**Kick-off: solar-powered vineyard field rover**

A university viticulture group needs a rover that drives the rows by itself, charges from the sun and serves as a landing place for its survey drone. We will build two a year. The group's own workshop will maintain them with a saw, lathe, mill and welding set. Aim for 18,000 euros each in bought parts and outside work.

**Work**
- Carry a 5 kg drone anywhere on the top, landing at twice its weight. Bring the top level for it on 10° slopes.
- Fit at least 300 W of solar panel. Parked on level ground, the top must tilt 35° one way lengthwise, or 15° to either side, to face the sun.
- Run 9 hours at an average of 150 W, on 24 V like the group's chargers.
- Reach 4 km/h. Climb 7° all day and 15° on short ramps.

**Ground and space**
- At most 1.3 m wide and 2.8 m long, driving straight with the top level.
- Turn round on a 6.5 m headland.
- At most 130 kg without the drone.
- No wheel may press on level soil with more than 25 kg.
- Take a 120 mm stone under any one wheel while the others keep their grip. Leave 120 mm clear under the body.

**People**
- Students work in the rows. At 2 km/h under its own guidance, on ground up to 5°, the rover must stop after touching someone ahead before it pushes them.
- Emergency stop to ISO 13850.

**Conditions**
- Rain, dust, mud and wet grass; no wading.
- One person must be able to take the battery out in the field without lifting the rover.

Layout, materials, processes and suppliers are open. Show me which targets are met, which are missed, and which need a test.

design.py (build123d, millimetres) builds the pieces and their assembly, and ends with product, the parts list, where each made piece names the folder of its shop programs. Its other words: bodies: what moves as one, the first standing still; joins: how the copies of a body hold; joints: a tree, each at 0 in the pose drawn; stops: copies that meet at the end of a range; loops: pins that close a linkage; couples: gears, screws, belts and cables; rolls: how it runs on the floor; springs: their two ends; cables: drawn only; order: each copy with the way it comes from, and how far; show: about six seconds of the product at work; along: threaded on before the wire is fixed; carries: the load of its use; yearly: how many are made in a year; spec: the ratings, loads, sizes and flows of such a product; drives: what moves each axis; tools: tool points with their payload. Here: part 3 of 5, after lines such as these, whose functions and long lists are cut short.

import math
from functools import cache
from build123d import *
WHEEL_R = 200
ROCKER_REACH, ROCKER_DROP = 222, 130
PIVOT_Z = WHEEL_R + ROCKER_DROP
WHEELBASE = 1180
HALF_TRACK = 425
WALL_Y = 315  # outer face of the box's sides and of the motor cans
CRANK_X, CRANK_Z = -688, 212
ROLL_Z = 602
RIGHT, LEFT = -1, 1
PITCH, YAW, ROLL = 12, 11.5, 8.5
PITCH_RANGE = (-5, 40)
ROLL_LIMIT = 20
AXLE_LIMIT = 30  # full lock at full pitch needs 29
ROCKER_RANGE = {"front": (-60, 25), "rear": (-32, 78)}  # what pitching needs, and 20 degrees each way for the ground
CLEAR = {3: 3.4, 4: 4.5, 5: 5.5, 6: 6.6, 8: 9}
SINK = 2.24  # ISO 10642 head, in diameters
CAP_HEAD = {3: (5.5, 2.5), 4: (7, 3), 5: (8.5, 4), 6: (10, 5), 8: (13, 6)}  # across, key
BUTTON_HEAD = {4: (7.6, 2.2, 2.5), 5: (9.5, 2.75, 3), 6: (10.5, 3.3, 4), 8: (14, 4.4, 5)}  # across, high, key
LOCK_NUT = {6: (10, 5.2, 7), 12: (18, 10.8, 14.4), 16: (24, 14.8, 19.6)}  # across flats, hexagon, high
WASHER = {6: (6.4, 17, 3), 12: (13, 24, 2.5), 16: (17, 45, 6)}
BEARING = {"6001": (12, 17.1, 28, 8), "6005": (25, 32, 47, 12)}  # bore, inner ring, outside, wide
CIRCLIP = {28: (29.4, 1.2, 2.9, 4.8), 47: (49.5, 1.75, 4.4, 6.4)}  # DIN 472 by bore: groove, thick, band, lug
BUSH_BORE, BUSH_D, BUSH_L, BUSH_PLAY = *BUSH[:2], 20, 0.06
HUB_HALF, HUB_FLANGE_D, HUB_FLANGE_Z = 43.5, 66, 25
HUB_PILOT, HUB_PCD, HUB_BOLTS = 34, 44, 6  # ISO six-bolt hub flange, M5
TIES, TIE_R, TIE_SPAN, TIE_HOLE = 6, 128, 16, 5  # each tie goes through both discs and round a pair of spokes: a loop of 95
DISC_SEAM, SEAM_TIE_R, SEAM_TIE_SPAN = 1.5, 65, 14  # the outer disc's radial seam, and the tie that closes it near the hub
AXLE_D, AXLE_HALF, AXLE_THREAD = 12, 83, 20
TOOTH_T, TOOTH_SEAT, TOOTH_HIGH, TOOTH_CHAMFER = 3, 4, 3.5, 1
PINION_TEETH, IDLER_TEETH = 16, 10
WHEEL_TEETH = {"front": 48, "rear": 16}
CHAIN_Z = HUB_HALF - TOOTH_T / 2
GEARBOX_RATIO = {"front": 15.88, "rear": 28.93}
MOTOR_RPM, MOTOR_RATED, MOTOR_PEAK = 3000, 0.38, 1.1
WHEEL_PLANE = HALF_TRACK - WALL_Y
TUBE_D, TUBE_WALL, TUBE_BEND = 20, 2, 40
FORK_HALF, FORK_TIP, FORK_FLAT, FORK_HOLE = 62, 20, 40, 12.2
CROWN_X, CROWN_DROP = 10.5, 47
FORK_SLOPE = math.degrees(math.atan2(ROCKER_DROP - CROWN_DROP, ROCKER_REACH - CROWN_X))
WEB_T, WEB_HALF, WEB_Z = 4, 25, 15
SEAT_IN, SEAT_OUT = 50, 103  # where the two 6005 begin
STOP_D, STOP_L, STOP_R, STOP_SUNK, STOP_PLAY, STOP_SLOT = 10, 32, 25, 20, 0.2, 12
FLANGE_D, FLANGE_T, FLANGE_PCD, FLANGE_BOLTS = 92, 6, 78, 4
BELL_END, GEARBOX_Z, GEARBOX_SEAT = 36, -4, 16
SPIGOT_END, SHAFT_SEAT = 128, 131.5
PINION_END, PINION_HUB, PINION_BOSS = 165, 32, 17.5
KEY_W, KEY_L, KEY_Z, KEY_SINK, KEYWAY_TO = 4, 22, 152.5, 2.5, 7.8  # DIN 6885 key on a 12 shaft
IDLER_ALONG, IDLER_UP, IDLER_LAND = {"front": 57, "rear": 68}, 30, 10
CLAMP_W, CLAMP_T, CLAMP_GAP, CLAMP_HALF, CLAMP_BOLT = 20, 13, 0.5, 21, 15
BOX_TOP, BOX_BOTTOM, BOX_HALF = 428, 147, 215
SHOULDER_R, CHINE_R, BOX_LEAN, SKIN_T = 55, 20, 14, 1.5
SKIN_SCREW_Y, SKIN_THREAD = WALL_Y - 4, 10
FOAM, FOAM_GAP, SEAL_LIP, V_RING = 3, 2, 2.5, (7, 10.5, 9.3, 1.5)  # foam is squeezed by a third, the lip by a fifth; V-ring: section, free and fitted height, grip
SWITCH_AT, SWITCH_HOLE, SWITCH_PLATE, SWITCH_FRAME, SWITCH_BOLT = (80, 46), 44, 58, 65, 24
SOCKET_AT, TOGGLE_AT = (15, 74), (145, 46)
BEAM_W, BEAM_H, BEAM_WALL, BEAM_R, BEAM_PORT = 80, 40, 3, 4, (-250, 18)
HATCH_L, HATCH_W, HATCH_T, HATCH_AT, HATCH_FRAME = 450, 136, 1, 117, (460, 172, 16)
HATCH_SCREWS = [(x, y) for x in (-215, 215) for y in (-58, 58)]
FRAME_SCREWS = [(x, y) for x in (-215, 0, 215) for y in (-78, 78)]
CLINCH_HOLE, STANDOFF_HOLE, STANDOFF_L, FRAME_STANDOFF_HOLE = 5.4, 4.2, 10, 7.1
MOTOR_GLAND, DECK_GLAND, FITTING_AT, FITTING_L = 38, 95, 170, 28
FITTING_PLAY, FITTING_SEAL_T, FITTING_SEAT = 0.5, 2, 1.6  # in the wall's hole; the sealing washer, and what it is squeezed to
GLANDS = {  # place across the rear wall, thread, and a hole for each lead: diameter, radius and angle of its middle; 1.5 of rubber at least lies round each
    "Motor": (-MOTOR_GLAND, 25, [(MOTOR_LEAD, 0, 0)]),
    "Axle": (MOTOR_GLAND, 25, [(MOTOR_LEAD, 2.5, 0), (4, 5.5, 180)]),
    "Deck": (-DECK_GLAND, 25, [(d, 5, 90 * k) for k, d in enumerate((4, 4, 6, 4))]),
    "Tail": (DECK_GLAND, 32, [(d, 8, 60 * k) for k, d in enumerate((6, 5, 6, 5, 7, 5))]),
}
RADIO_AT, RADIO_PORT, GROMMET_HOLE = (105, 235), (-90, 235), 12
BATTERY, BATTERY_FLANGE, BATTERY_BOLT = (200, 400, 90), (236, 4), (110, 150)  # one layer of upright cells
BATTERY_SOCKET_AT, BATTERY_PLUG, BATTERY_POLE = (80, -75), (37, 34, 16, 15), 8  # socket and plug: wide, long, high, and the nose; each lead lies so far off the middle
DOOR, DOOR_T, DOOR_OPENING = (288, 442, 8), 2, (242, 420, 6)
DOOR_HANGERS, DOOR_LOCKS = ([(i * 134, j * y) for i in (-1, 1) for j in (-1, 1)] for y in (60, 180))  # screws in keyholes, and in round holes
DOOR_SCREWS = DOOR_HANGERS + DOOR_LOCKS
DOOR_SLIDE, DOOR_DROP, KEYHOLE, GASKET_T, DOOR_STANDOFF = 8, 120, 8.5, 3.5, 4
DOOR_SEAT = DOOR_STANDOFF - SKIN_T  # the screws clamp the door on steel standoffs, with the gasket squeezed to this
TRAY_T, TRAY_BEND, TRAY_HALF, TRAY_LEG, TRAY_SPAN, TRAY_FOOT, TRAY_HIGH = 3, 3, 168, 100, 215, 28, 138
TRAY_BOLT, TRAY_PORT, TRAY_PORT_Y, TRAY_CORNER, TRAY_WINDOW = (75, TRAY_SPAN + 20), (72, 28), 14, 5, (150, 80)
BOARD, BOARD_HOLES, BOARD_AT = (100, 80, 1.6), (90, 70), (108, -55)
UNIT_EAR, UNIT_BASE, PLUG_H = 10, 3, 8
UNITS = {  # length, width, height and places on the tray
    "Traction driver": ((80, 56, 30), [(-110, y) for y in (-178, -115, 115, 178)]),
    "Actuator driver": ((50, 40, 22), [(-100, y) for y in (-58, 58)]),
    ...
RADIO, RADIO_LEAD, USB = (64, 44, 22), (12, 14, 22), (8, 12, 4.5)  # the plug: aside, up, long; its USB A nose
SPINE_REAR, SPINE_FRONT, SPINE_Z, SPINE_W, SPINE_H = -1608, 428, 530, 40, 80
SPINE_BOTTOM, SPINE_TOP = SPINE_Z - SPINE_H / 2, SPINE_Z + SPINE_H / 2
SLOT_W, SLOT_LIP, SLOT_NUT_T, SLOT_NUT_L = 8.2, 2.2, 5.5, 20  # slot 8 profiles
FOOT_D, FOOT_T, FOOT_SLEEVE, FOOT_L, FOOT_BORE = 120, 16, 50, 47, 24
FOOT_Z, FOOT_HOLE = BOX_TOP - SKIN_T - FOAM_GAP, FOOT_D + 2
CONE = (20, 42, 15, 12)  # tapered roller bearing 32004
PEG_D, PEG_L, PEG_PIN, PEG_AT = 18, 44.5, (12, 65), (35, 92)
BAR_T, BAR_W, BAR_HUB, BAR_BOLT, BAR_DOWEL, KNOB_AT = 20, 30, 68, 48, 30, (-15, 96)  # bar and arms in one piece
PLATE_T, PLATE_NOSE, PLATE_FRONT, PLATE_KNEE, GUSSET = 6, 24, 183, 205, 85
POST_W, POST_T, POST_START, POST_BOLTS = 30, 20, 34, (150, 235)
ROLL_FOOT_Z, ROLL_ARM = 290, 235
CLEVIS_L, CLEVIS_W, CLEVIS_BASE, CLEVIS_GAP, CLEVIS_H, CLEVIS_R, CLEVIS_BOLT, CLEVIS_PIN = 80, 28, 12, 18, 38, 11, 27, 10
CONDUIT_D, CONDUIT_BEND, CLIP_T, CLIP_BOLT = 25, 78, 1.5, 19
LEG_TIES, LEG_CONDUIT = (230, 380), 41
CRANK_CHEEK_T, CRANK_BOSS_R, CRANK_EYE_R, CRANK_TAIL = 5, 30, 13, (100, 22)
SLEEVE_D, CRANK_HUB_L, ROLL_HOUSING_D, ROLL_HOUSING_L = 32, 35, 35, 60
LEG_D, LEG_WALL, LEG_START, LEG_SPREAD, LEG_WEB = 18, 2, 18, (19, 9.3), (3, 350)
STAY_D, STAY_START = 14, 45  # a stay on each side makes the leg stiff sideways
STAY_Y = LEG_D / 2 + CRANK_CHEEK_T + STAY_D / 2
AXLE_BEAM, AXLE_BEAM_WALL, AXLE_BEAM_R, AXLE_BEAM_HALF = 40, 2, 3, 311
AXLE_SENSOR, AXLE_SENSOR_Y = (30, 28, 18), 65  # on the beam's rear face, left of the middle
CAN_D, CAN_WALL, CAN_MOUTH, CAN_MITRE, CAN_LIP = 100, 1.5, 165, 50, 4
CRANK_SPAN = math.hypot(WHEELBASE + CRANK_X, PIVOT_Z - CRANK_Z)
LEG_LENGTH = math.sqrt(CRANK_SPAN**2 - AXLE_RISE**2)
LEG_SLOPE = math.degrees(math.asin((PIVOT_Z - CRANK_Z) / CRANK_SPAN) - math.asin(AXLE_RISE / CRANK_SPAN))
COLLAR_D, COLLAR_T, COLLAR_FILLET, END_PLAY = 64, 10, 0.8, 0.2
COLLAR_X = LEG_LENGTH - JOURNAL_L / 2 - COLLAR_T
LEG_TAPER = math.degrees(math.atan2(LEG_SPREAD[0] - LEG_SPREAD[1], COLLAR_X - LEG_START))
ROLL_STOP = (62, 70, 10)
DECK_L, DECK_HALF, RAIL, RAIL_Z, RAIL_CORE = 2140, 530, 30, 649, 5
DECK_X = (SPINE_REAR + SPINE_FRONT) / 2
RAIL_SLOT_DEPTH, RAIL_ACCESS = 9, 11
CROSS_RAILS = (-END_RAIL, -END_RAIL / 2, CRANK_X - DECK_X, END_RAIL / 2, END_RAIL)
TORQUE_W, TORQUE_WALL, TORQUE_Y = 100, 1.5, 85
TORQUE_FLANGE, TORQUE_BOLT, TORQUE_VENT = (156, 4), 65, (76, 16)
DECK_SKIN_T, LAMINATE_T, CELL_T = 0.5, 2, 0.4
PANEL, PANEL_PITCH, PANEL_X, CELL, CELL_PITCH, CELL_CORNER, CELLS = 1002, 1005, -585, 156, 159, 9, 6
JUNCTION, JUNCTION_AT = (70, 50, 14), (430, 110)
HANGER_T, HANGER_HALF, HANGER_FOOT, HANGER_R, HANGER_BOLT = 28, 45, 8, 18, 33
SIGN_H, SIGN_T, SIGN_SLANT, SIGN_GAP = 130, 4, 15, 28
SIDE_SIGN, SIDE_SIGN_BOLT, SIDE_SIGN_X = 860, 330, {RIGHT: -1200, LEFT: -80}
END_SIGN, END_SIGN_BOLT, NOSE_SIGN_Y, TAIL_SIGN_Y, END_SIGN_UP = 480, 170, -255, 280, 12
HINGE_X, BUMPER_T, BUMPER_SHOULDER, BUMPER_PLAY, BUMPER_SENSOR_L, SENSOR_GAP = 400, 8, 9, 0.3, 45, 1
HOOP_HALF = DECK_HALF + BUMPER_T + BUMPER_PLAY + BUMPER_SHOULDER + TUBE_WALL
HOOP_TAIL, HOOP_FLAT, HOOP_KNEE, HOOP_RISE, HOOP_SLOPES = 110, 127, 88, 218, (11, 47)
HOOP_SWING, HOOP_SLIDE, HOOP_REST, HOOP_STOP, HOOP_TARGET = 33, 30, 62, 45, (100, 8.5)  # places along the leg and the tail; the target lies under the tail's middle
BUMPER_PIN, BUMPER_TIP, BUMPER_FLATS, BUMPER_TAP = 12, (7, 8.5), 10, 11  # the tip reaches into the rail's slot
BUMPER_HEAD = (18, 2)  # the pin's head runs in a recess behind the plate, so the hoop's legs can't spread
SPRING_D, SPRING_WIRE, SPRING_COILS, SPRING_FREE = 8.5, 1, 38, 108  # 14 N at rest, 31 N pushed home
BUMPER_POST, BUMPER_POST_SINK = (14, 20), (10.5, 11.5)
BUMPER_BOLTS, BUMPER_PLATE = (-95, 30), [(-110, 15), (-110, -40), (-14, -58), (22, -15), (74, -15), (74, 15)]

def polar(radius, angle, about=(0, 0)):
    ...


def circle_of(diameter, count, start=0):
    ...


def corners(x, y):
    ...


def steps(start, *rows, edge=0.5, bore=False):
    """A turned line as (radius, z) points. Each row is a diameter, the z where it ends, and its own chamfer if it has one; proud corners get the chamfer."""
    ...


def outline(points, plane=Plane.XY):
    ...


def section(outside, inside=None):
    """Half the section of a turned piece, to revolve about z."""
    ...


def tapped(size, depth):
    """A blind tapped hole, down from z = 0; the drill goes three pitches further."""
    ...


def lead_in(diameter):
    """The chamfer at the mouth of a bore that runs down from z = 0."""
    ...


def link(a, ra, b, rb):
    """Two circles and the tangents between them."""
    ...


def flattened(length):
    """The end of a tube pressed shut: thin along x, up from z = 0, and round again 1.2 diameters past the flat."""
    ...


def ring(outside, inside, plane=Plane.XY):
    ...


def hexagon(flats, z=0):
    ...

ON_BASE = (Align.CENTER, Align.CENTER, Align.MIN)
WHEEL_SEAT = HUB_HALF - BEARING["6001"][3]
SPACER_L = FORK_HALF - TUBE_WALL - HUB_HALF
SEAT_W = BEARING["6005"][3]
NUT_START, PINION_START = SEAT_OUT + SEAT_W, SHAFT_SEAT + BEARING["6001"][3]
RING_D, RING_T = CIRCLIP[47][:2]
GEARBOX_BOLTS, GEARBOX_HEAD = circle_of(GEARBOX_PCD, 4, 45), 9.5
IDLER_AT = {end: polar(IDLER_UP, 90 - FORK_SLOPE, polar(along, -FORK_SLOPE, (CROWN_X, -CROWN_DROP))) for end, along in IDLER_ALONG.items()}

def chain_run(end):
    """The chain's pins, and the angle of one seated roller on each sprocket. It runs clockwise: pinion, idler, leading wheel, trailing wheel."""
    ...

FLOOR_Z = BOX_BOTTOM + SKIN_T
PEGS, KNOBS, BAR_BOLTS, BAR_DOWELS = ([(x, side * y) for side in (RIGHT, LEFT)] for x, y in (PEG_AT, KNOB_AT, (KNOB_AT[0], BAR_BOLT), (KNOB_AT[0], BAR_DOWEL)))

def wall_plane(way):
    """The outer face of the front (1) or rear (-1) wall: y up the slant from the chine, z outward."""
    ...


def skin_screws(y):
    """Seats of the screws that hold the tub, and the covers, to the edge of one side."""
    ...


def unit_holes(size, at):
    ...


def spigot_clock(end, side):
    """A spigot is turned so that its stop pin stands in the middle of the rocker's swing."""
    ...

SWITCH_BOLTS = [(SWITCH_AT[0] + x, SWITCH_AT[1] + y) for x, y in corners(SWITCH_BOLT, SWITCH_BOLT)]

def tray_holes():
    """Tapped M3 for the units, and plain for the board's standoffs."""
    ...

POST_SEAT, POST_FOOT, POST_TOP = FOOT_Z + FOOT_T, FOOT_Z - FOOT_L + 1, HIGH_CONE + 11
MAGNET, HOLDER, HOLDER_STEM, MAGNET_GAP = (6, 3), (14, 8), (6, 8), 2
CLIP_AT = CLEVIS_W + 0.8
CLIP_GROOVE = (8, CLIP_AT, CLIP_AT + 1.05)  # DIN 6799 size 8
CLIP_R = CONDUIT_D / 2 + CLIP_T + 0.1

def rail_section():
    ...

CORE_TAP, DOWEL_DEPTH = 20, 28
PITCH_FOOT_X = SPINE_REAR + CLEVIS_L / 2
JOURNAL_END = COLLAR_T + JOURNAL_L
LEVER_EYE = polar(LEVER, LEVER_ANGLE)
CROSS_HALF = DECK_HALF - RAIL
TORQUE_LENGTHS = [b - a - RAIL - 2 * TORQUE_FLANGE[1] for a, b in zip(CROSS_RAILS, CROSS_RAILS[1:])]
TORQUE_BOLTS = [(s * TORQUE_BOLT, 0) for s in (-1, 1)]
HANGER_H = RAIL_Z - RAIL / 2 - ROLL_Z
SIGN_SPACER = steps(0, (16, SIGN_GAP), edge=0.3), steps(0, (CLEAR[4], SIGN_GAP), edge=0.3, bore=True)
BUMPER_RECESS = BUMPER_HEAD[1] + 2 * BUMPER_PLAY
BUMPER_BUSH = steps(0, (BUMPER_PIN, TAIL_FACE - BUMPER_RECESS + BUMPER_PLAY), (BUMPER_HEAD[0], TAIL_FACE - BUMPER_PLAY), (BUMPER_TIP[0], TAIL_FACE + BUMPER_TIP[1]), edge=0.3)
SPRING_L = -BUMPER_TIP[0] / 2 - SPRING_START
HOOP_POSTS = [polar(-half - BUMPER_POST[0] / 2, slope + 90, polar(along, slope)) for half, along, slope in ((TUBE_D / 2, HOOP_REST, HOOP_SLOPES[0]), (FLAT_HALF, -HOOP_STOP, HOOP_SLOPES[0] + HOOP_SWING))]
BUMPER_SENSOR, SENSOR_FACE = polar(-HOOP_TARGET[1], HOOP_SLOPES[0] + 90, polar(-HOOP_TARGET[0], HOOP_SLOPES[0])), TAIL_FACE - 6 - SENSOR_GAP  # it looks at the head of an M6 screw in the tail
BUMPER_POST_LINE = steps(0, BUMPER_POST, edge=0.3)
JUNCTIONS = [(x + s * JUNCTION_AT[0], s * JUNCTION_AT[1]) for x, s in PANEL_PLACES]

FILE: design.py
def make_side_rail():
    """+y is the outer face."""
    with BuildPart() as rail:
        extrude(Plane.YZ * rail_section(), DECK_L / 2, both=True)
        with Locations(*(Plane((x, RAIL / 2, 0), z_dir=(0, 1, 0)) for x in rail_screws())):
            CounterBoreHole(CLEAR[6] / 2, RAIL_ACCESS / 2, RAIL_SLOT_DEPTH, RAIL)
    return rail.part


def rail_screws():
    """The side rails are drilled alike, so that either fits on either side."""
    return sorted({s * x for x in CROSS_RAILS for s in (-1, 1)})


def make_cross_rail():
    with BuildPart() as rail:
        extrude(Plane.YZ * rail_section(), CROSS_HALF, both=True)
        with Locations(*(Plane.YZ.offset(s * CROSS_HALF) for s in (-1, 1))):
            Hole(3, CORE_TAP)
    return rail.part


def torque_tube(bay):
    with BuildPart() as tube:
        with BuildSketch():
            Rectangle(TORQUE_W, RAIL)
            Rectangle(TORQUE_W - 2 * TORQUE_WALL, RAIL - 2 * TORQUE_WALL, mode=Mode.SUBTRACT)
        extrude(amount=TORQUE_LENGTHS[bay])
    return tube.part


def make_end_torque_tube():
    return torque_tube(0)


def make_short_torque_tube():
    return torque_tube(1)


def make_long_torque_tube():
    return torque_tube(2)


def make_torque_flange():
    with BuildPart() as flange:
        with BuildSketch():
            RectangleRounded(TORQUE_FLANGE[0], RAIL, 3)
            SlotOverall(*TORQUE_VENT, mode=Mode.SUBTRACT)
            with Locations(*TORQUE_BOLTS):
                Circle(CLEAR[8] / 2, mode=Mode.SUBTRACT)
        extrude(amount=TORQUE_FLANGE[1])
    return flange.part


def hanger_section():
    with BuildSketch() as sketch:
        with Locations((0, HANGER_H)):
            Rectangle(2 * HANGER_HALF, HANGER_FOOT, align=(Align.CENTER, Align.MAX))
        Rectangle(2 * HANGER_R, HANGER_H, align=(Align.CENTER, Align.MIN))
        Circle(HANGER_R)
        fillet([v for v in sketch.vertices() if abs(v.X) < HANGER_R + 1 and 1 < v.Y < HANGER_H - 1], 5.5)
    return sketch.sketch


def make_deck_hanger():
    with BuildPart() as hanger:
        extrude(hanger_section(), HANGER_T / 2, both=True)
        Hole(BUSH_BORE / 2)
        with Locations((0, 0, HANGER_T / 2)):
            add(lead_in(BUSH_BORE), mode=Mode.SUBTRACT)
        with Locations(Plane.XZ), Locations((-HANGER_BOLT, 0), (HANGER_BOLT, 0)):
            Hole(CLEAR[8] / 2)
    return hanger.part


def make_deck_skin():
    with BuildPart() as deck:
        with BuildSketch():
            RectangleRounded(DECK_L, 2 * DECK_HALF, 3)
            with Locations(*((x - DECK_X, y) for x, y in JUNCTIONS)):
                RectangleRounded(JUNCTION[0] + 10, JUNCTION[1] + 10, 5, mode=Mode.SUBTRACT)
        extrude(amount=DECK_SKIN_T)
    return deck.part


def make_solar_laminate():
    with BuildPart() as laminate:
        Box(PANEL, PANEL, LAMINATE_T, align=ON_BASE)
        with Locations((*JUNCTION_AT, -JUNCTION[2])):
            Box(*JUNCTION, align=ON_BASE)
    return laminate.part


def make_solar_cells():
    """Six strings of six cells, soldered in series by their ribbons."""
    half, reach = CELL / 2, CELL_PITCH * (CELLS - 1) / 2
    cell = [point for a in range(0, 360, 90) for s in (-1, 1) for point in [polar(s * (half - CELL_CORNER), a + 90, polar(half, a))]]
    with BuildPart() as cells:
        with BuildSketch():
            with GridLocations(CELL_PITCH, CELL_PITCH, CELLS, CELLS):
                Polygon(*cell, align=None)
            with GridLocations(1, CELL_PITCH, 1, CELLS):
                Rectangle(2 * reach, 2)
            with Locations(*((reach * (-1) ** k, CELL_PITCH * (k + 0.5) - reach) for k in range(CELLS - 1))):
                Rectangle(2, CELL_PITCH)
        extrude(amount=CELL_T)
    return cells.part


def edge_board(length, bolt):
    with BuildPart() as board:
        extrude(outline([(x * length / 2 + y * SIGN_SLANT / 2, y * SIGN_H / 2) for x, y in ((-1, -1), (1, -1), (1, 1), (-1, 1))]), SIGN_T)
        with Locations(*((x, y, SIGN_T) for x, y in bolt)):
            CounterSinkHole(CLEAR[4] / 2, 2 * SINK, counter_sink_angle=90)
    return board.part


SIDE_SIGN_BOLTS = [(s * SIDE_SIGN_BOLT, 0) for s in (-1, 1)]
END_SIGN_BOLTS = [(s * END_SIGN_BOLT, -END_SIGN_UP) for s in (-1, 1)]


def make_side_board():
    return edge_board(SIDE_SIGN, SIDE_SIGN_BOLTS)


def make_end_board():
    return edge_board(END_SIGN, END_SIGN_BOLTS)


def make_board_spacer():
    with BuildPart() as spacer:
        revolve(section(*SIGN_SPACER), Axis.Z)
    return spacer.part


def make_bumper_hoop():
    """The hinge lies on y."""
    low, steep = HOOP_SLOPES
    knee = polar(HOOP_KNEE, low)
    leg = [polar(HOOP_FLAT - HOOP_TAIL + 1.2 * TUBE_D, low), knee, polar(HOOP_RISE, steep, knee)]
    points = [(x, s * HOOP_HALF, z) for s in (-1, 1) for x, z in leg[::-s]]
    along, (tail_x, tail_z) = Vector(1, 0, math.tan(math.radians(low))), polar(-HOOP_TAIL, low)
    with BuildPart() as hoop:
        path = Wire([edge for k in range(1, 5) for edge in bend_at(*points[k - 1 : k + 2], k == 1, k == 4)])
        sweep(ring(TUBE_D, TUBE_D - 2 * TUBE_WALL, Plane(points[0], z_dir=along)), path)
        with Locations(*(Plane((tail_x, s * HOOP_HALF, tail_z), x_dir=(0, 1, 0), z_dir=along) for s in (-1, 1))):
            add(flattened(HOOP_FLAT))
        with BuildSketch(Plane.XZ):
            Circle(CLEAR[6] / 2)
            with Locations(BUMPER_SENSOR):
                Circle(3)
        extrude(amount=HOOP_HALF + TUBE_D, both=True, mode=Mode.SUBTRACT)
    return hoop.part


def bend_at(before, corner, after, first, last):
    """One bend of a tube, with its share of the straights on both sides."""
    before, corner, after = Vector(before), Vector(corner), Vector(after)
    come, go = (corner - before).normalized(), (after - corner).normalized()
    back = TUBE_BEND * math.tan(math.radians(come.get_angle(go)) / 2)
    start, end = (before if first else (before + corner) / 2), (after if last else (corner + after) / 2)
    return [Edge.make_line(start, corner - come * back), Edge.make_tangent_arc(corner - come * back, come, corner + go * back), Edge.make_line(corner + go * back, end)]


def bumper_blank():
    with BuildSketch() as sketch:
        Polygon(*BUMPER_PLATE, align=None)
        fillet(sketch.vertices(), 5)
        with Locations((-HOOP_SLIDE / 2, 0)):
            SlotOverall(HOOP_SLIDE + BUMPER_PIN, BUMPER_PIN + 0.3, mode=Mode.SUBTRACT)
        with Locations(*((x, 0) for x in BUMPER_BOLTS)):
            Circle(CLEAR[8] / 2, mode=Mode.SUBTRACT)
    return sketch.sketch


def bumper_recess(z):
    wide = BUMPER_HEAD[0] + 2 * BUMPER_PLAY
    with BuildSketch(Plane.XY.offset(z)) as sketch, Locations((-HOOP_SLIDE / 2, 0)):
        SlotOverall(HOOP_SLIDE + wide, wide)
    return sketch.sketch


def bumper_plate(side):
    """The right one lies on its rail at z = 0, the left one at its top. Countersunk, so that the hoop passes over its screws."""
    back, front = (0, BUMPER_T)[::-side]
    with BuildPart() as plate:
        extrude(bumper_blank(), BUMPER_T, dir=(0, 0, 1))
        extrude(bumper_recess(back), BUMPER_RECESS, dir=(0, 0, -side), mode=Mode.SUBTRACT)
        with Locations(*(Plane((x, 0, front), z_dir=(0, 0, -side)) for x in BUMPER_BOLTS)):
            CounterSinkHole(CLEAR[8] / 2, 4 * SINK, counter_sink_angle=90)
        for places, diameter in ((HOOP_POSTS, 6), ([BUMPER_SENSOR], 12)):
            with Locations(*places):
                Hole(diameter / 2)
    return plate.part


def make_bumper_plate():
    return bumper_plate(RIGHT)


def make_left_bumper_plate():
    return bumper_plate(LEFT)


def make_bumper_post():
    with BuildPart() as post:
        revolve(section(BUMPER_POST_LINE), Axis.Z)
        with Locations((0, 0, BUMPER_POST[1])):
            CounterBoreHole(CLEAR[6] / 2, BUMPER_POST_SINK[0] / 2, BUMPER_POST_SINK[1])
    return post.part


def make_bumper_bush():
    """Screwed to the hoop's tail at z = 0. It turns and slides in the plate with its head caught between plate and rail, and its tip takes the spring."""
    with BuildPart() as bush:
        revolve(section(BUMPER_BUSH), Axis.Z)
        with Locations(*((0, s * (BUMPER_FLATS + BUMPER_PIN) / 2, 0) for s in (-1, 1))):
            Box(BUMPER_PIN, BUMPER_PIN, BUMPER_SHOULDER - 1, align=ON_BASE, mode=Mode.SUBTRACT)
        with Locations(Plane.XY.rotated((180, 0, 0))):
            add(tapped(6, BUMPER_TAP), mode=Mode.SUBTRACT)
    return bush.part


def make_bumper_spring():
    """Lies captive in the side rail's slot, which guides it."""
    with BuildPart() as spring:
        extrude(ring(SPRING_D, SPRING_D - 2 * SPRING_WIRE), SPRING_L)
    return spring.part


# ================================================================ standard parts
def shank(d, length):
    return [(d / 2 - 0.1 * d, -length), (d / 2, 0.1 * d - length)]


def cap_screw(d, length):
    head, key = CAP_HEAD[d]
    with BuildPart() as screw:
        revolve(section([*shank(d, length), (d / 2, 0), (head / 2, 0), (head / 2, 0.9 * d), (0.45 * head, d)]), Axis.Z)
        extrude(hexagon(key, d), -0.55 * d, mode=Mode.SUBTRACT)
    return screw.part


def button_screw(d, length):
    head, high, key = BUTTON_HEAD[d]
    with BuildPart() as screw:
        revolve(section([*shank(d, length), (d / 2, 0), (head / 2, 0), (head / 2, 0.15 * high), (0.4 * head, 0.6 * high), (0.65 * key, high)]), Axis.Z)
        extrude(hexagon(key, high), -0.6 * high, mode=Mode.SUBTRACT)
    return screw.part


def sunk_screw(d, length):
    with BuildPart() as screw:
        revolve(section([*shank(d, length), (d / 2, (1 - SINK) * d / 2), (SINK * d / 2, 0)]), Axis.Z)
        extrude(hexagon(0.625 * d), -0.44 * d, mode=Mode.SUBTRACT)
    return screw.part


def lock_nut(d):
    flats, body, high = LOCK_NUT[d]
    with BuildPart() as nut:
        extrude(hexagon(flats), body)
        revolve(section([(0.47 * flats, body), (0.4 * flats, high)]), Axis.Z)
        Hole(d / 2)
    return nut.part


def collar(bore, outside, high):
    with BuildPart() as part:
        extrude(ring(outside, bore), high)
    return part.part


def inner_ring(size):
    bore, land, _, wide = BEARING[size]
    with BuildPart() as race:
        revolve(section([(land / 2, 0), (land / 2, wide)], steps(0, (bore, wide), edge=0.3, bore=True)), Axis.Z)
    return race.part


def outer_ring(size):
    """With its balls and its two seals."""
    _, land, outside, wide = BEARING[size]
    lip = outside / 2 - 2.5
    with BuildPart() as race:
        revolve(section(steps(0, (outside, wide), edge=0.3), [(lip, 0), (lip, 0.3), (land / 2 + 0.1, 0.3), (land / 2 + 0.1, wide - 0.3), (lip, wide - 0.3), (lip, wide)]), Axis.Z)
    return race.part


def make_taper_cup():
    with BuildPart() as cup:
        revolve(section(steps(0, (CONE[1], CONE[3]), edge=0.4), [(16.5, 0), (19.5, CONE[3])]), Axis.Z)
    return cup.part


def make_taper_cone():
    with BuildPart() as cone:
        revolve(section([(16.45, 0), (19.45, CONE[3]), (15, CONE[3]), (15, CONE[2])], steps(0, (CONE[0], CONE[2]), edge=0.4, bore=True)), Axis.Z)
    return cone.part


def make_shaft_nut():
    with BuildPart() as nut:
        extrude(ring(32, CONE[0]), 9)
        with PolarLocations(16, 4):
            Box(4, 4, 9, align=ON_BASE, mode=Mode.SUBTRACT)
    return nut.part


def flanged_bush(size, length):
    """z = 0 lies under the flange. The bore's chamfer there clears a shoulder's fillet."""
    bore, outside, across, thick = size
    with BuildPart() as bush:
        revolve(section(steps(thick - length, (outside + 0.04, 0), (across, thick), edge=0.3), steps(thick - length, (bore, thick), edge=COLLAR_FILLET, bore=True)), Axis.Z)
    return bush.part


def slot_nut(d):
    """z = 0 bears on the slot's lips; the slot runs along x."""
    half = [(7.5, 0), (7.5, -2.6), (5.1, -SLOT_NUT_T)]
    with BuildPart() as nut:
        extrude(outline([*half, *((-y, z) for y, z in half[::-1])], Plane.YZ), SLOT_NUT_L / 2, both=True)
        Hole(d / 2)
    return nut.part


def make_e_clip():
    with BuildPart() as clip:
        with BuildSketch():
            add(ring(16, CLIP_GROOVE[0]))
            Polygon((0, 3.3), (0, -3.3), (3, -3.3), (9, -3.8), (9, 3.8), (3, 3.3), align=None, mode=Mode.SUBTRACT)
        extrude(amount=1)
    return clip.part


def circlip(bore):
    outside, thick, band, lug = CIRCLIP[bore]
    with BuildPart() as clip:
        with BuildSketch():
            Circle(outside / 2)
            with Locations((band / 4, 0)):
                Circle(outside / 2 - 0.75 * band, mode=Mode.SUBTRACT)
            with Locations(*(polar((outside - lug) / 2 - 0.1, s * 24) for s in (-1, 1))):
                Circle(lug / 2)
                Circle(lug / 5, mode=Mode.SUBTRACT)
            Polygon((0, 0), polar(outside, -15), polar(outside, 15), align=None, mode=Mode.SUBTRACT)
        extrude(amount=thick)
    return clip.part


def make_sensor_nut():
    with BuildPart() as nut:
        extrude(hexagon(18), 6)
        Hole(6)
    return nut.part


def make_conduit_clip():
    """A P-clip: the screw stands on z, and the conduit runs along x."""
    with BuildPart() as clip:
        with BuildSketch(Plane.YZ):
            with Locations((CLIP_BOLT, CLIP_R)):
                Circle(CLIP_R)
            with Locations((-7, 0)):
                Rectangle(CLIP_BOLT + 7, 2 * CLIP_T, align=Align.MIN)
            with Locations((CLIP_BOLT, CLIP_R)):
                Circle(CLIP_R - CLIP_T, mode=Mode.SUBTRACT)
        extrude(amount=6, both=True)
        Hole(CLEAR[4] / 2)
    return clip.part


def leg_tie(along):
    """Round the crank's leg and the two conduits beside it."""
    tube = LEG_SPREAD[0] - (along - 2.4 - LEG_START) * math.tan(math.radians(LEG_TAPER))
    with BuildPart() as tie:
        with BuildSketch(Plane.YZ):
            for grow, mode in ((1.3, Mode.ADD), (0, Mode.SUBTRACT)):
                with BuildSketch(mode=Mode.PRIVATE) as bundle:
                    for x, y in corners(LEG_CONDUIT, tube):
                        add(link((x, 0), CONDUIT_D / 2 + grow, (0, y), LEG_D / 2 + grow))
                    Circle(tube)
                add(bundle.sketch, mode=mode)
        extrude(amount=2.4, both=True)
    return tie.part


def make_clinch_nut():
    with BuildPart() as nut:
        revolve(section([(CLINCH_HOLE / 2, -0.9), (CLINCH_HOLE / 2, 0), (3.95, 0), (3.95, 2)], [(2, -0.9), (2, 2)]), Axis.Z)
    return nut.part


def pin(d, length, edge=0.6):
    with BuildPart() as part:
        revolve(section(steps(0, (d, length), edge=edge)), Axis.Z)
    return part.part


def barrel_sensor(length):
    """An M12 x 1 barrel with its face at z = 0 and its plug at the other end."""
    with BuildPart() as sensor:
        revolve(section(steps(0, (12, length - 8), (9, length), edge=0.4)), Axis.Z)
    return sensor.part


# ================================================================ how the links stand
X, Y, Z = Vector(1, 0, 0), Vector(0, 1, 0), Vector(0, 0, 1)


def frame(origin, z, x=None):
    return Plane(origin, x_dir=x, z_dir=z).location


def swung(centre, axis, angle):
    return Pos(centre) * Location((0, 0, 0), tuple(axis), angle) * Pos(-Vector(centre))


def spot(place, *point):
    return (place * Pos(*point)).position


def heading(place, way):
    return spot(place, way) - place.position


CRANK_PIVOT = Vector(CRANK_X, 0, CRANK_Z)
LEG_WAY = Vector(-math.cos(math.radians(LEG_SLOPE)), 0, math.sin(math.radians(LEG_SLOPE)))
LEG = frame(CRANK_PIVOT, Y.cross(LEG_WAY), LEG_WAY)
PITCH_ANCHOR = Vector(PITCH_FOOT_X, 0, SPINE_BOTTOM - CLEVIS_H)
PITCH_EYE = CRANK_PIVOT + Vector(LEVER_EYE[0], 0, LEVER_EYE[1])

POST_FACE = SPINE_W / 2 + PLATE_T + POST_T
ROLL_ANCHOR = Vector(CRANK_X, -POST_FACE - CLEVIS_H, ROLL_FOOT_Z)
ROLL_EYE = Vector(CRANK_X, -ROLL_ARM, RAIL_Z - RAIL / 2 - CLEVIS_H)


def stance(pitch, yaw, roll):
    """The links' frames and the joints' values with all eight wheels on flat ground."""
    box = swung((0, 0, PIVOT_Z), Y, pitch)
    chassis = box * Rot(0, 0, yaw)
    crank = axle_roll = 0
    for _ in range(60):
        axle = chassis * swung(CRANK_PIVOT, Y, crank) * swung(CRANK_PIVOT, LEG_WAY, axle_roll)
        right, left = (spot(axle, -WHEELBASE, side * HALF_TRACK, PIVOT_Z).Z for side in (RIGHT, LEFT))
        crank -= math.degrees(((right + left) / 2 - PIVOT_Z) / CRANK_SPAN)
        axle_roll += math.degrees((left - right) / (2 * HALF_TRACK))
    rocker = math.degrees(math.atan2(heading(axle, X).Z, heading(axle, Z).Z))
    on_crank, on_deck = swung(CRANK_PIVOT, Y, crank), swung((0, 0, ROLL_Z), X, roll)
    return {"box": box, "chassis": chassis, "crank": chassis * on_crank, "axle": axle, "deck": chassis * on_deck, "axle roll": axle_roll, "rear rocker": rocker,
            "pitch run": spot(on_crank, PITCH_EYE) - PITCH_ANCHOR, "roll run": spot(on_deck, ROLL_EYE) - ROLL_ANCHOR}


NOW = stance(PITCH, YAW, ROLL)
BOX, CHASSIS, CRANK, AXLE, DECK = (NOW[name] for name in ("box", "chassis", "crank", "axle", "deck"))
PITCH_STROKE = [round(stance(pitch, 0, 0)["pitch run"].length) for pitch in PITCH_RANGE[::-1]]
ROLL_STROKE = [round(stance(0, 0, s * ROLL_LIMIT)["roll run"].length) for s in (1, -1)]
ROCKERS = {"front": Location(), "rear": AXLE * swung((-WHEELBASE, 0, PIVOT_Z), Y, NOW["rear rocker"])}


def pose(pitch, yaw, roll, travel):
    then = stance(pitch, yaw, roll)
    values = {"front right rocker": pitch - PITCH, "front left rocker": PITCH - pitch, "yaw": yaw - YAW, "axle roll": then["axle roll"] - NOW["axle roll"],
              **{f"rear {side} rocker": then["rear rocker"] - NOW["rear rocker"] for side in ("right", "left")},
              **{f"{end} {side} pinion": math.degrees(travel / WHEEL_R) * teeth / PINION_TEETH for end, teeth in WHEEL_TEETH.items() for side in ("right", "left")},
              **{f"{name} actuator": then[f"{name} run"].length - NOW[f"{name} run"].length for name in ("pitch", "roll")}}
    return {name: round(value, 2) for name, value in values.items()}


# ================================================================ where each copy goes, and in what order
places, placed, bodies = {}, {}, {"front right rocker": []}
joins, joints, stops, couples, drives, springs = [], [], [], [], [], []


def put(piece, body, place):
    places.setdefault(piece, []).append(place)
    name = f"{piece}-{len(places[piece])}"
    placed[name] = place
    bodies.setdefault(body, []).append(name)
    return name


def fit(copies, way=Z, travel=60, of=None):
    """A step of assembly: the copies come from `way` in their own frame, or in the frame `of`."""
    copies = [copies] if isinstance(copies, str) else list(copies)
    return {"put": copies, "from": list(heading(placed[copies[0]] if of is None else of, way)), "travel": travel}


def group(name, first, steps, way, travel, of):
    """What is built aside on the copies `first`, and then brought in as one."""
    return [{"group": name, "steps": [{"put": first}, *steps]}, fit("@" + name, way, travel, of)]


def join(kind, one, *others):
    joins.extend([one, other, kind] for other in others)


def hinge(name, on, moves, place, axis=Z, **more):
    joints.append({"name": name, "type": "hinge", "on": on, "moves": moves, "at": list(place.position), "axis": list(heading(place, axis)), **more})


def limited(name, on, moves, place, axis, limits, now, *meeting, **more):
    """A free hinge between two stops."""
    reach = [round(limit - now, 2) for limit in limits]
    hinge(name, on, moves, place, axis, range=reach, holds_by="load", **more)  # nothing holds it: the wheels on the ground set it
    stops.extend({"joint": name, "at": at, "between": list(pair)} for at, pair in zip(reach, meeting * 2))


def screws(piece, body, place, points, z=0):
    return [put(piece, body, place * Pos(x, y, z)) for x, y in points]


def bearing(size, inner_body, outer_body, place):
    return [put(f"Inner ring {size}", inner_body, place), put(f"Outer ring {size}", outer_body, place)]


def slot_screws(piece, body, face, points, grip, nuts, size=8):
    """Screws into slot nuts, M8 at 25 Nm; `face` lies on the profile, with x along its slots."""
    nuts += screws(f"Slot nut M{size}", body, face, points, -SLOT_LIP)
    return screws(piece, body, face, points, grip)


def locked(body, place, size=12):
    """A washer and a lock nut."""
    return [fit(put(f"Washer M{size}", body, place), travel=25), fit(put(f"Lock nut M{size}", body, place * Pos(0, 0, WASHER[size][2])), travel=25)]


def pinned(body, centre):
    """A clevis pin along z, and its clip."""
    place = centre * Pos(0, 0, -CLEVIS_W / 2)
    return [fit(put("Clevis pin", body, place), -Z, 40), fit(put("E-clip", body, place * Pos(0, 0, CLIP_AT)), -X, 20)]


FLIP = Rot(0, 180, 0)


def wheel(name, rocker, end, centre, spin, open_way):
    """One wheel with its discs, sprocket and axle. Gives the sprocket, the tyre, and the steps."""
    place = centre * Rot(0, 0, spin)
    hub, rim, tyre = (put(piece, name, place) for piece in ("Wheel hub", "Laced rim", "Tyre"))
    inboard, outboard = (bearing("6001", rocker, name, centre * Pos(0, 0, z)) for z in (-HUB_HALF, WHEEL_SEAT))
    discs = [put("Wheel disc", name, place), put("Inner wheel disc", name, place * FLIP)]
    ties = [put("Cable tie", name, place * Rot(0, 0, 360 * k / TIES) * Pos(TIE_R, 0, 0)) for k in range(TIES)]
    sprocket = put(f"{end.title()} sprocket", name, place * Pos(0, 0, HUB_HALF - TOOTH_T))
    join("press", hub, inboard[1], outboard[1])
    for tie in ties:
        join("tie", tie, rim, *discs)
    ties.append(put("Seam tie", name, place * Pos(SEAM_TIE_R, 0, 0)))
    join("tie", ties[-1], discs[0])
    steps = group(name, [hub, rim, tyre], [
        fit(outboard), fit(put("Hub sleeve", rocker, centre), -Z, 100), fit(inboard, -Z), fit(discs[0]), fit(discs[1]), {"put": ties, "in_place": "tied"},
        fit(sprocket), fit(screws("Button screw M5x12", name, place, circle_of(HUB_PCD, HUB_BOLTS), HUB_HALF)),
        *(fit(put("Axle spacer", rocker, centre * turn * Pos(0, 0, SPACER_L + HUB_HALF) * FLIP), -Z) for turn in (Location(), FLIP))], open_way, 2 * WHEEL_R, centre)
    steps += [fit(put("Wheel axle", rocker, centre), travel=2 * AXLE_HALF + 10)]
    steps += [step for turn in (Location(), FLIP) for step in locked(rocker, centre * turn * Pos(0, 0, FORK_HALF + TUBE_WALL))]
    return sprocket, tyre, steps


tyres, motors = [], {}


def drive_unit(end, side, carrier, mount):
    """A gearmotor on its spigot, and the rocker with its wheels and chain. Gives the steps for each of the two."""
    name = f"{end} {'right' if side == RIGHT else 'left'}"
    rocker, pinion_body, idler_body, hand = f"{name} rocker", f"{name} pinion", f"{name} idler", -side
    wall = frame((0 if end == "front" else -WHEELBASE, side * WALL_Y, PIVOT_Z), Y * side, X * hand)
    fixed, swinging = mount * wall * Rot(0, 0, spigot_clock(end, side)), ROCKERS[end] * wall
    middle, forward = swinging * Pos(0, 0, WHEEL_PLANE), Y * side
    spins = [90 + hand * (seat - 90) for seat in chain_run(end)[1]]
    turning = swinging * Rot(0, 0, spins[0])

    spigot, case = put("Spigot", carrier, fixed), put(f"{end.title()} gearmotor", carrier, fixed)
    output, shaft = put(f"{end.title()} gearmotor shaft", pinion_body, turning), put("Drive shaft", pinion_body, turning)
    stop = put("Stop pin", carrier, fixed * Pos(0, -STOP_R, BELL_END - STOP_SUNK))
    join("press", spigot, stop)
    motors[name] = fixed
    cartridge = group(f"{name} drive", [spigot], [fit(stop, travel=20), fit(shaft, -Z, 180), fit([case, output], -Z),
                                                  fit(screws("Cap screw M5x30", carrier, fixed, GEARBOX_BOLTS, GEARBOX_SEAT))], Z, 260, fixed)
    cartridge += [fit(screws("Cap screw M6x16", carrier, fixed, circle_of(FLANGE_PCD, FLANGE_BOLTS), FLANGE_T))]

    hub = put(f"{end.title()} rocker hub", rocker, swinging)
    webs = [put("Rocker web", rocker, middle * Pos(0, 0, s * WEB_Z - WEB_T / 2)) for s in (-1, 1)]
    axles = {s: middle * Pos(s * ROCKER_REACH, -ROCKER_DROP, 0) for s in (hand, -hand)}
    forks = [put("Fork", rocker, axle * Rot(0, 0, 90 + s * (90 - FORK_SLOPE))) for s, axle in axles.items()]
    for web in webs:
        join("weld", web, hub, *forks)  # TIG
    inboard, outboard = (bearing("6005", carrier, rocker, swinging * Pos(0, 0, z)) for z in (SEAT_IN, SEAT_OUT))
    join("press", hub, inboard[1], outboard[1])
    clips = [put("Hub circlip", rocker, swinging * Pos(0, 0, z)) for z in (SEAT_IN + SEAT_W, SEAT_OUT - RING_T)]
    join("snap", hub, *clips)  # closed with pliers, they spring into their grooves
    steps = [fit(webs, -Y), *(fit(fork, -Y, 60, swinging) for fork in forks), fit(clips[0], -Z, 30),
             fit(inboard, -Z), fit(put("Spigot sleeve", carrier, fixed), travel=100), fit(clips[1], Z, 40), fit(outboard)]

    on_tube = middle * Pos(hand * CROWN_X, -CROWN_DROP, FORK_HALF) * Rot(0, 0, -hand * FORK_SLOPE) * Pos(hand * IDLER_ALONG[end], 0, 0) * Rot(0, 0, 90)
    arm, cap = put("Idler arm", rocker, on_tube * Rot(-90, 0, 0)), put("Idler cap", rocker, on_tube * Rot(90, 0, 0))
    at_idler = middle * Pos(hand * IDLER_AT[end][0], IDLER_AT[end][1], CHAIN_Z)
    idler, race = put("Idler", idler_body, at_idler * Rot(0, 0, spins[1])), put("Idler race", rocker, at_idler)
    join("clamp", forks[0], arm, cap)
    steps += group(f"{name} idler arm", [arm], [fit([idler, race], -Z), fit(put("Cap screw M8x20", rocker, at_idler * Pos(0, 0, -4) * FLIP))], -Z, 40, middle)
    steps += [fit(cap, Y), fit(screws("Cap screw M5x25", rocker, on_tube, [(-CLAMP_BOLT, 0), (CLAMP_BOLT, 0)], CLAMP_GAP + CLAMP_T))]

    pinion = put("Pinion", pinion_body, turning)
    chain_copy = put(f"{end.title()} chain", rocker, middle * Pos(0, 0, CHAIN_Z) * (FLIP if side == LEFT else Location()))
    hinge(pinion_body, carrier, pinion_body, swinging, Z * side)
    for (s, axle), spin, which in zip(axles.items(), spins[2:], ("leading", "trailing")):
        body = f"{name} {which} wheel"
        sprocket, tyre, more = wheel(body, rocker, end, axle, spin, Vector(*polar(1, -90 + s * (90 - FORK_SLOPE))))
        steps += more
        hinge(body, rocker, body, axle, Z * side)
        couples.append({"follows": body, "drive": pinion_body, "between": [sprocket, pinion], "belt": chain_copy})  # the rocker's swing turns the wheels a little too
        tyres.append([body, tyre])
    hinge(idler_body, rocker, idler_body, at_idler, Z * side)
    couples.append({"follows": idler_body, "drive": pinion_body, "between": [idler, pinion], "belt": chain_copy, "crossed": True})
    ratio = GEARBOX_RATIO[end]  # the ratings leave out the gearbox's losses of about a tenth
    drives.append({"joint": pinion_body, "by": [case, output], "rated": round(MOTOR_RATED * ratio, 1), "peak": round(MOTOR_PEAK * ratio, 1), "speed": round(6 * MOTOR_RPM / ratio), "brake": True})

    nut, shaft_bearing = put("Spigot nut", carrier, fixed), bearing("6001", pinion_body, carrier, turning * Pos(0, 0, SHAFT_SEAT))
    clip = put("Nut circlip", carrier, fixed * Pos(0, 0, PINION_START))
    join("press", nut, shaft_bearing[1])
    join("snap", nut, clip)
    steps = group(rocker, [hub], steps, Z, 160, swinging)
    key = put("Key", pinion_body, turning * Pos(6 - KEY_SINK, 0, KEY_Z))
    steps += [fit(nut), fit(shaft_bearing), fit(clip), {"put": [key], "path": [list(heading(turning, move)) for move in (X * KEY_W, Z * 30)]}, fit(pinion, travel=30),
              fit(put("End washer", pinion_body, turning * Pos(0, 0, PINION_END))), fit(put("Cap screw M5x16", pinion_body, turning * Pos(0, 0, PINION_END + 3))),
              {"put": [chain_copy], "in_place": "threaded"}]

    level_deck = {"roll actuator": pose(PITCH, YAW, 0, 0)["roll actuator"]}
    now = -PITCH if end == "front" else NOW["rear rocker"]
    if rocker == "front right rocker":
        limited(rocker, rocker, carrier, swinging, Z * side, [-a for a in ROCKER_RANGE[end][::-1]], -now, (hub, stop), after=level_deck)
    else:
        limited(rocker, carrier, rocker, swinging, Z * side, ROCKER_RANGE[end], now, (hub, stop), after=level_deck)
    return cartridge, steps


units = {}


def box_module():
    sides = [put(piece, "box", BOX * frame((0, side * WALL_Y, PIVOT_Z), Y * side, -X * side)) for piece, side in (("Right side", RIGHT), ("Left side", LEFT))]
    beam, foot = put("Box beam", "box", BOX * Pos(0, 0, FOOT_Z - BEAM_H / 2)), put("Yaw foot", "box", BOX * Pos(0, 0, FOOT_Z))
    join("weld", beam, foot, *sides)  # TIG
    post, holder = put("Yaw post", "box", BOX), put("Magnet holder", "box", BOX * Pos(0, 0, POST_TOP))
    magnet = put("Magnet", "box", placed[holder] * Pos(0, 0, HOLDER[1] - MAGNET[1]))
    join("press", foot, post)
    join("glue", holder, post, magnet)
    port = put("Beam grommet", "box", placed[beam] * frame((BEAM_W / 2, BEAM_PORT[0], 0), X))
    dowels = screws("Dowel", "box", BOX, BAR_DOWELS, FOOT_Z)
    side_seals, top_seals = [put("Side seal", "box", placed[side]) for side in sides], [put("Top seal", "box", placed[foot] * Rot(0, 0, turn)) for turn in (0, 180)]
    join("press", foot, *dowels)
    join("glue", beam, *top_seals)
    for side, seal in zip(sides, side_seals):
        join("glue", side, seal)
    steps = [{"put": [beam]}, fit(foot), *(fit(side) for side in sides), fit(port), fit(dowels), fit(post, travel=100), fit(holder), fit(magnet),
             *locked("box", BOX * Pos(0, 0, FOOT_Z - FOOT_L) * FLIP, 16), {"put": side_seals, "in_place": "wound"}, fit(top_seals)]

    panel = placed[sides[0]]
    steps += [fit([put(piece, "box", panel * Pos(*SWITCH_AT, z)) for piece, z in (("Main switch", 0), ("Switch frame", 0), ("Switch knob", 4))]),
              fit(screws("Button screw M4x12", "box", panel, SWITCH_BOLTS, 4)),
              fit(put("Charge socket", "box", panel * Pos(*SOCKET_AT))), fit(put("Toggle switch", "box", panel * Pos(*TOGGLE_AT)))]
    units_front = [drive_unit("front", side, "box", BOX) for side in (RIGHT, LEFT)]
    steps += [step for cartridge, _ in units_front for step in cartridge]

    on_floor, under = BOX * Pos(0, 0, FLOOR_Z), BOX * Pos(0, 0, BOX_BOTTOM) * FLIP
    on_tray, tray, tub = on_floor * Pos(0, 0, TRAY_HIGH), put("Tray", "box", on_floor), put("Tub", "box", BOX)
    standoffs = screws("Standoff", "box", on_tray, tray_holes()[1], -TRAY_T)
    feet = screws("Clinch nut", "box", on_floor, corners(*TRAY_BOLT), TRAY_T)
    join("press", tray, *standoffs, *feet)
    board = put("Stop board", "box", on_tray * Pos(*BOARD_AT, STANDOFF_L - TRAY_T))
    electronics = [fit(standoffs, -Z, 20), fit(feet), fit(board), fit(screws("Cap screw M3x6", "box", on_tray, tray_holes()[1], STANDOFF_L - TRAY_T + BOARD[2])),
                   fit([put(piece, "box", on_tray * Pos(*at)) for piece, (_, spots) in UNITS.items() for at in spots]),
                   fit(screws("Cap screw M3x6", "box", on_tray, tray_holes()[0], UNIT_BASE))]
    hatch, rear = BOX * wall_plane(1).location * Pos(0, HATCH_AT, 0), BOX * wall_plane(-1).location
    pillars = screws("Frame standoff", "box", hatch, FRAME_SCREWS, -SKIN_T)
    seals = [put("Seam seal", "box", BOX * Rot(0, 0, turn)) for turn in (0, 180)]
    seats, gasket = screws("Door standoff", "box", under, DOOR_SCREWS, -SKIN_T), put("Door gasket", "box", under)
    join("press", tub, *pillars, *seats)
    join("glue", tub, gasket, *seals)
    glands = []
    for name, (y, size, _) in GLANDS.items():
        on_wall, kind = rear * Pos(-y, FITTING_AT, 0), "Fitting" if size == 25 else "Tail fitting"
        fitting, insert = (put(piece, "box", on_wall * Pos(0, 0, FITTING_SEAT)) for piece in ("Conduit fitting" if size == 25 else kind, f"{name} gland seal"))
        join("press", fitting, insert)
        glands += [fit(put(f"{kind} seal", "box", on_wall)), fit(fitting), fit(put(f"{kind} nut", "box", on_wall * FLIP * Pos(0, 0, SKIN_T))), fit(insert)]
    steps += group("tub", [tub], [fit(pillars, -Z, 30), fit(seats, -Z, 20), fit(seals), fit(gasket), *glands,
                                  *group("tray", [tray], electronics, Z, 250, BOX), fit(screws("Button screw M4x8", "box", under, corners(*TRAY_BOLT)))], -Z, 260, BOX)

    on_door, below = BOX * Pos(0, 0, BOX_BOTTOM - DOOR_SEAT), under * Pos(0, 0, DOOR_SEAT)
    battery, battery_plug = put("Battery", "box", on_door), put("Battery plug", "box", on_door * Pos(*BATTERY_SOCKET_AT, BATTERY[2]))
    join("press", battery, battery_plug)  # its contact springs latch it
    steps += [fit(screws("Button screw M4x10", "box", below, DOOR_HANGERS, DOOR_T)),
              {"group": "battery", "steps": [{"put": [put("Battery door", "box", below)]}, fit(battery),
                                             fit(screws("Button screw M6x16", "box", below, corners(*BATTERY_BOLT), DOOR_T)),
                                             fit(screws("Lock nut M6", "box", on_door, corners(*BATTERY_BOLT), BATTERY_FLANGE[1]))]},
              {"put": ["@battery"], "path": [list(heading(BOX, move)) for move in (Y * DOOR_SLIDE, Z * -DOOR_DROP)]},
              fit(screws("Button screw M4x10", "box", below, DOOR_LOCKS, DOOR_T)),
              {"put": [battery_plug], "path": [list(heading(BOX, move)) for move in (Y * (BATTERY_PLUG[3] + 2), X * BOX_HALF)]}]

    front_cover, on_cover = put("Front cover", "box", BOX), BOX * Pos(0, 0, BOX_TOP)
    clinched = [put("Clinch nut", "box", on_cover * Pos(x, y, -SKIN_T) * FLIP) for x, y in unit_holes(RADIO, RADIO_AT)]
    join("press", front_cover, *clinched)
    radio, radio_plug = put("Radio", "box", on_cover * Pos(*RADIO_AT)), put("Radio plug", "box", on_cover * Pos(*RADIO_AT) * Pos(-RADIO[0] / 2, *RADIO_LEAD[:2]))
    join("press", radio, radio_plug)
    steps += group("front cover", [front_cover], [fit(clinched), fit(radio), fit(radio_plug, -X, 20),
                                                  fit(screws("Button screw M4x8", "box", on_cover, unit_holes(RADIO, RADIO_AT), UNIT_BASE))], X, BOX_HALF + 10, BOX)
    steps += group("rear cover", [put("Rear cover", "box", BOX)], [fit(put("Grommet", "box", on_cover * Pos(*RADIO_PORT)))], -X, BOX_HALF + 10, BOX)
    for seats in zip(*(sum(skin_screws(side * SKIN_SCREW_Y), []) for side in (RIGHT, LEFT))):
        steps += [fit([put("Button screw M4x10", "box", BOX * seat.location) for seat in seats])]
    pan, on_pan = put("Hatch frame", "box", hatch), hatch * Pos(0, 0, HATCH_FRAME[2])
    clinched = [put("Clinch nut", "box", on_pan * Pos(x, y, -SKIN_T) * FLIP) for x, y in HATCH_SCREWS]
    louvres, mat = put("Hatch", "box", on_pan), put("Filter mat", "box", on_pan * FLIP)
    join("press", pan, *clinched)
    join("glue", louvres, mat)
    steps += [*group("hatch frame", [pan], [fit(clinched)], Z, 60, hatch), fit(screws("Cap screw M4x10", "box", on_pan, FRAME_SCREWS)),
              *group("hatch", [louvres], [fit(mat)], Z, 60, hatch), fit(screws("Cap screw M4x10", "box", on_pan, HATCH_SCREWS, HATCH_T))]

    v_ring, on_foot = put("V-ring", "box", on_cover * Pos(0, 0, V_RING[2])), BOX * Pos(0, 0, POST_SEAT)
    bar, pins, pegs = put("Yaw bar", "box", on_foot), screws("Yaw pin", "box", on_foot, PEGS), screws("Yaw peg", "box", on_foot, PEGS, BAR_T)
    join("press", foot, v_ring)  # stretched over it
    join("press", bar, *pins)
    steps += [fit(v_ring, travel=200), *group("yaw bar", [bar], [fit(pins, travel=30)], Z, 200, BOX), fit(screws("Button screw M8x35", "box", on_foot, BAR_BOLTS, BAR_T)),
              fit(pegs), fit(screws("Washer M6", "box", on_foot, PEGS, PEG_PIN[1])), fit(screws("Cap screw M6x12", "box", on_foot, PEGS, PEG_PIN[1] + WASHER[6][2])),
              fit(screws("Star knob", "box", on_foot, KNOBS, BAR_T))]
    return steps, [step for _, rocker in units_front for step in rocker], pegs


def spine_face(side, x, z=SPINE_Z):
    return CHASSIS * frame((x, side * SPINE_W / 2, z), Y * side, -X * side)


def actuator(name, anchor, run, pin_way, stroke, fixed_parts, rod, rating):
    """A linear actuator from an eye on the chassis to the link that it works."""
    place = CHASSIS * frame(anchor, run, pin_way)
    case_body, rod_body = f"{name} case", f"{name} rod"
    parts = [put(piece, case_body, place * Pos(0, 0, z)) for piece, z in fixed_parts] + [put(rod, rod_body, place * Pos(0, 0, run.length) * Rot(180, 0, 0))]
    reach = [round(length - run.length, 2) for length in stroke]
    hinge(f"{name} anchor", "chassis", case_body, place, X)
    joints.append({"name": f"{name} actuator", "type": "slide", "on": case_body, "moves": rod_body, "at": list(place.position), "axis": list(heading(place, Z)), "range": reach})
    stops.extend({"joint": f"{name} actuator", "at": at, "between": [parts[0], parts[-1]]} for at in reach)
    drives.append({"joint": f"{name} actuator", "by": [parts[0], parts[-1]], **rating})
    return parts


def crank_weldment():
    leg, pivot = CRANK * LEG, CRANK * frame(CRANK_PIVOT, -Y, X)
    hub, web = put("Crank hub", "crank", pivot), put("Leg web", "crank", leg * Pos(LEG_START, LEG_WEB[0] / 2, 0) * Rot(90, 0, 0))
    tubes = [put("Leg tube", "crank", leg * Pos(LEG_START, 0, s * LEG_SPREAD[0]) * Rot(0, 90 + s * LEG_TAPER, 0)) for s in (-1, 1)]
    cheeks = [put("Crank cheek", "crank", pivot * Pos(0, 0, z)) for z in (LEG_D / 2, -LEG_D / 2 - CRANK_CHEEK_T)]
    stays = [put("Leg stay", "crank", leg * frame((STAY_START, s * STAY_Y, 0), X)) for s in (1, -1)]
    journal = put("Roll journal", "crank", leg * frame((COLLAR_X, 0, 0), X, Y))
    bushes = [put("Short bush", "crank", pivot * turn * Pos(0, 0, CRANK_HUB_L / 2)) for turn in (Location(), FLIP)]
    for tube in tubes:
        join("weld", tube, web, journal, *cheeks)  # TIG
    for stay, cheek in zip(stays, cheeks):
        join("weld", stay, cheek, journal)
    join("weld", hub, *cheeks)
    join("press", hub, *bushes)
    steps = [fit(tubes[0], -Z, 40, leg), fit(tubes[1], Z, 40, leg), fit(journal), fit(cheeks[0]), fit(cheeks[1], -Z), fit(hub),
             fit(stays[0], Y, 40, leg), fit(stays[1], -Y, 40, leg), *(fit(bush) for bush in bushes)]
    return [web], steps, journal


def rear_axle(journal):
    centre = AXLE * LEG * Pos(LEG_LENGTH, 0, 0)
    along = centre * frame((0, 0, 0), X, -Z)
    beam, housing = put("Axle beam", "rear axle", along), put("Roll housing", "rear axle", along)
    stop = put("Roll stop", "rear axle", centre * Pos(COLLAR_X - LEG_LENGTH + ROLL_STOP[0] / 2, 0, -AXLE_BEAM / 2 - ROLL_STOP[2]))
    join("weld", beam, housing, stop)  # TIG
    steps, rest = [fit(housing), fit(stop, -Z)], []
    for side in (RIGHT, LEFT):
        can = put("Motor can", "rear axle", AXLE * frame((-WHEELBASE, side * CAN_MOUTH, PIVOT_Z), Y * side, heading(LEG, Z)))
        end = put("Can end", "rear axle", AXLE * frame((-WHEELBASE, side * WALL_Y, PIVOT_Z), Y * side, -X * side) * Rot(0, 0, spigot_clock("rear", side)))
        join("weld", can, beam, end)
        steps += [fit(can, X), fit(end)]
        rest += sum(drive_unit("rear", side, "rear axle", AXLE), [])
    bushes = [put("Axle bush", "rear axle", along * turn * Pos(0, 0, ROLL_HOUSING_L / 2)) for turn in (Location(), FLIP)]
    join("press", housing, *bushes)
    on_beam = centre * frame((AXLE_BEAM / 2, -AXLE_SENSOR_Y, 0), X, Y)
    rest += [fit(put("Axle sensor", "rear axle", on_beam)), fit(screws("Button screw M4x8", "rear axle", on_beam, unit_holes(AXLE_SENSOR, (0, 0)), UNIT_BASE))]
    limited("axle roll", "crank", "rear axle", AXLE * LEG * Pos(LEG_LENGTH, 0, 0), X, (-AXLE_LIMIT, AXLE_LIMIT), NOW["axle roll"], (journal, stop))
    return group("rear axle", [beam], steps + [fit(bush) for bush in bushes], X, 120, centre) + locked("crank", placed[journal] * Pos(0, 0, JOURNAL_END), 16) + rest
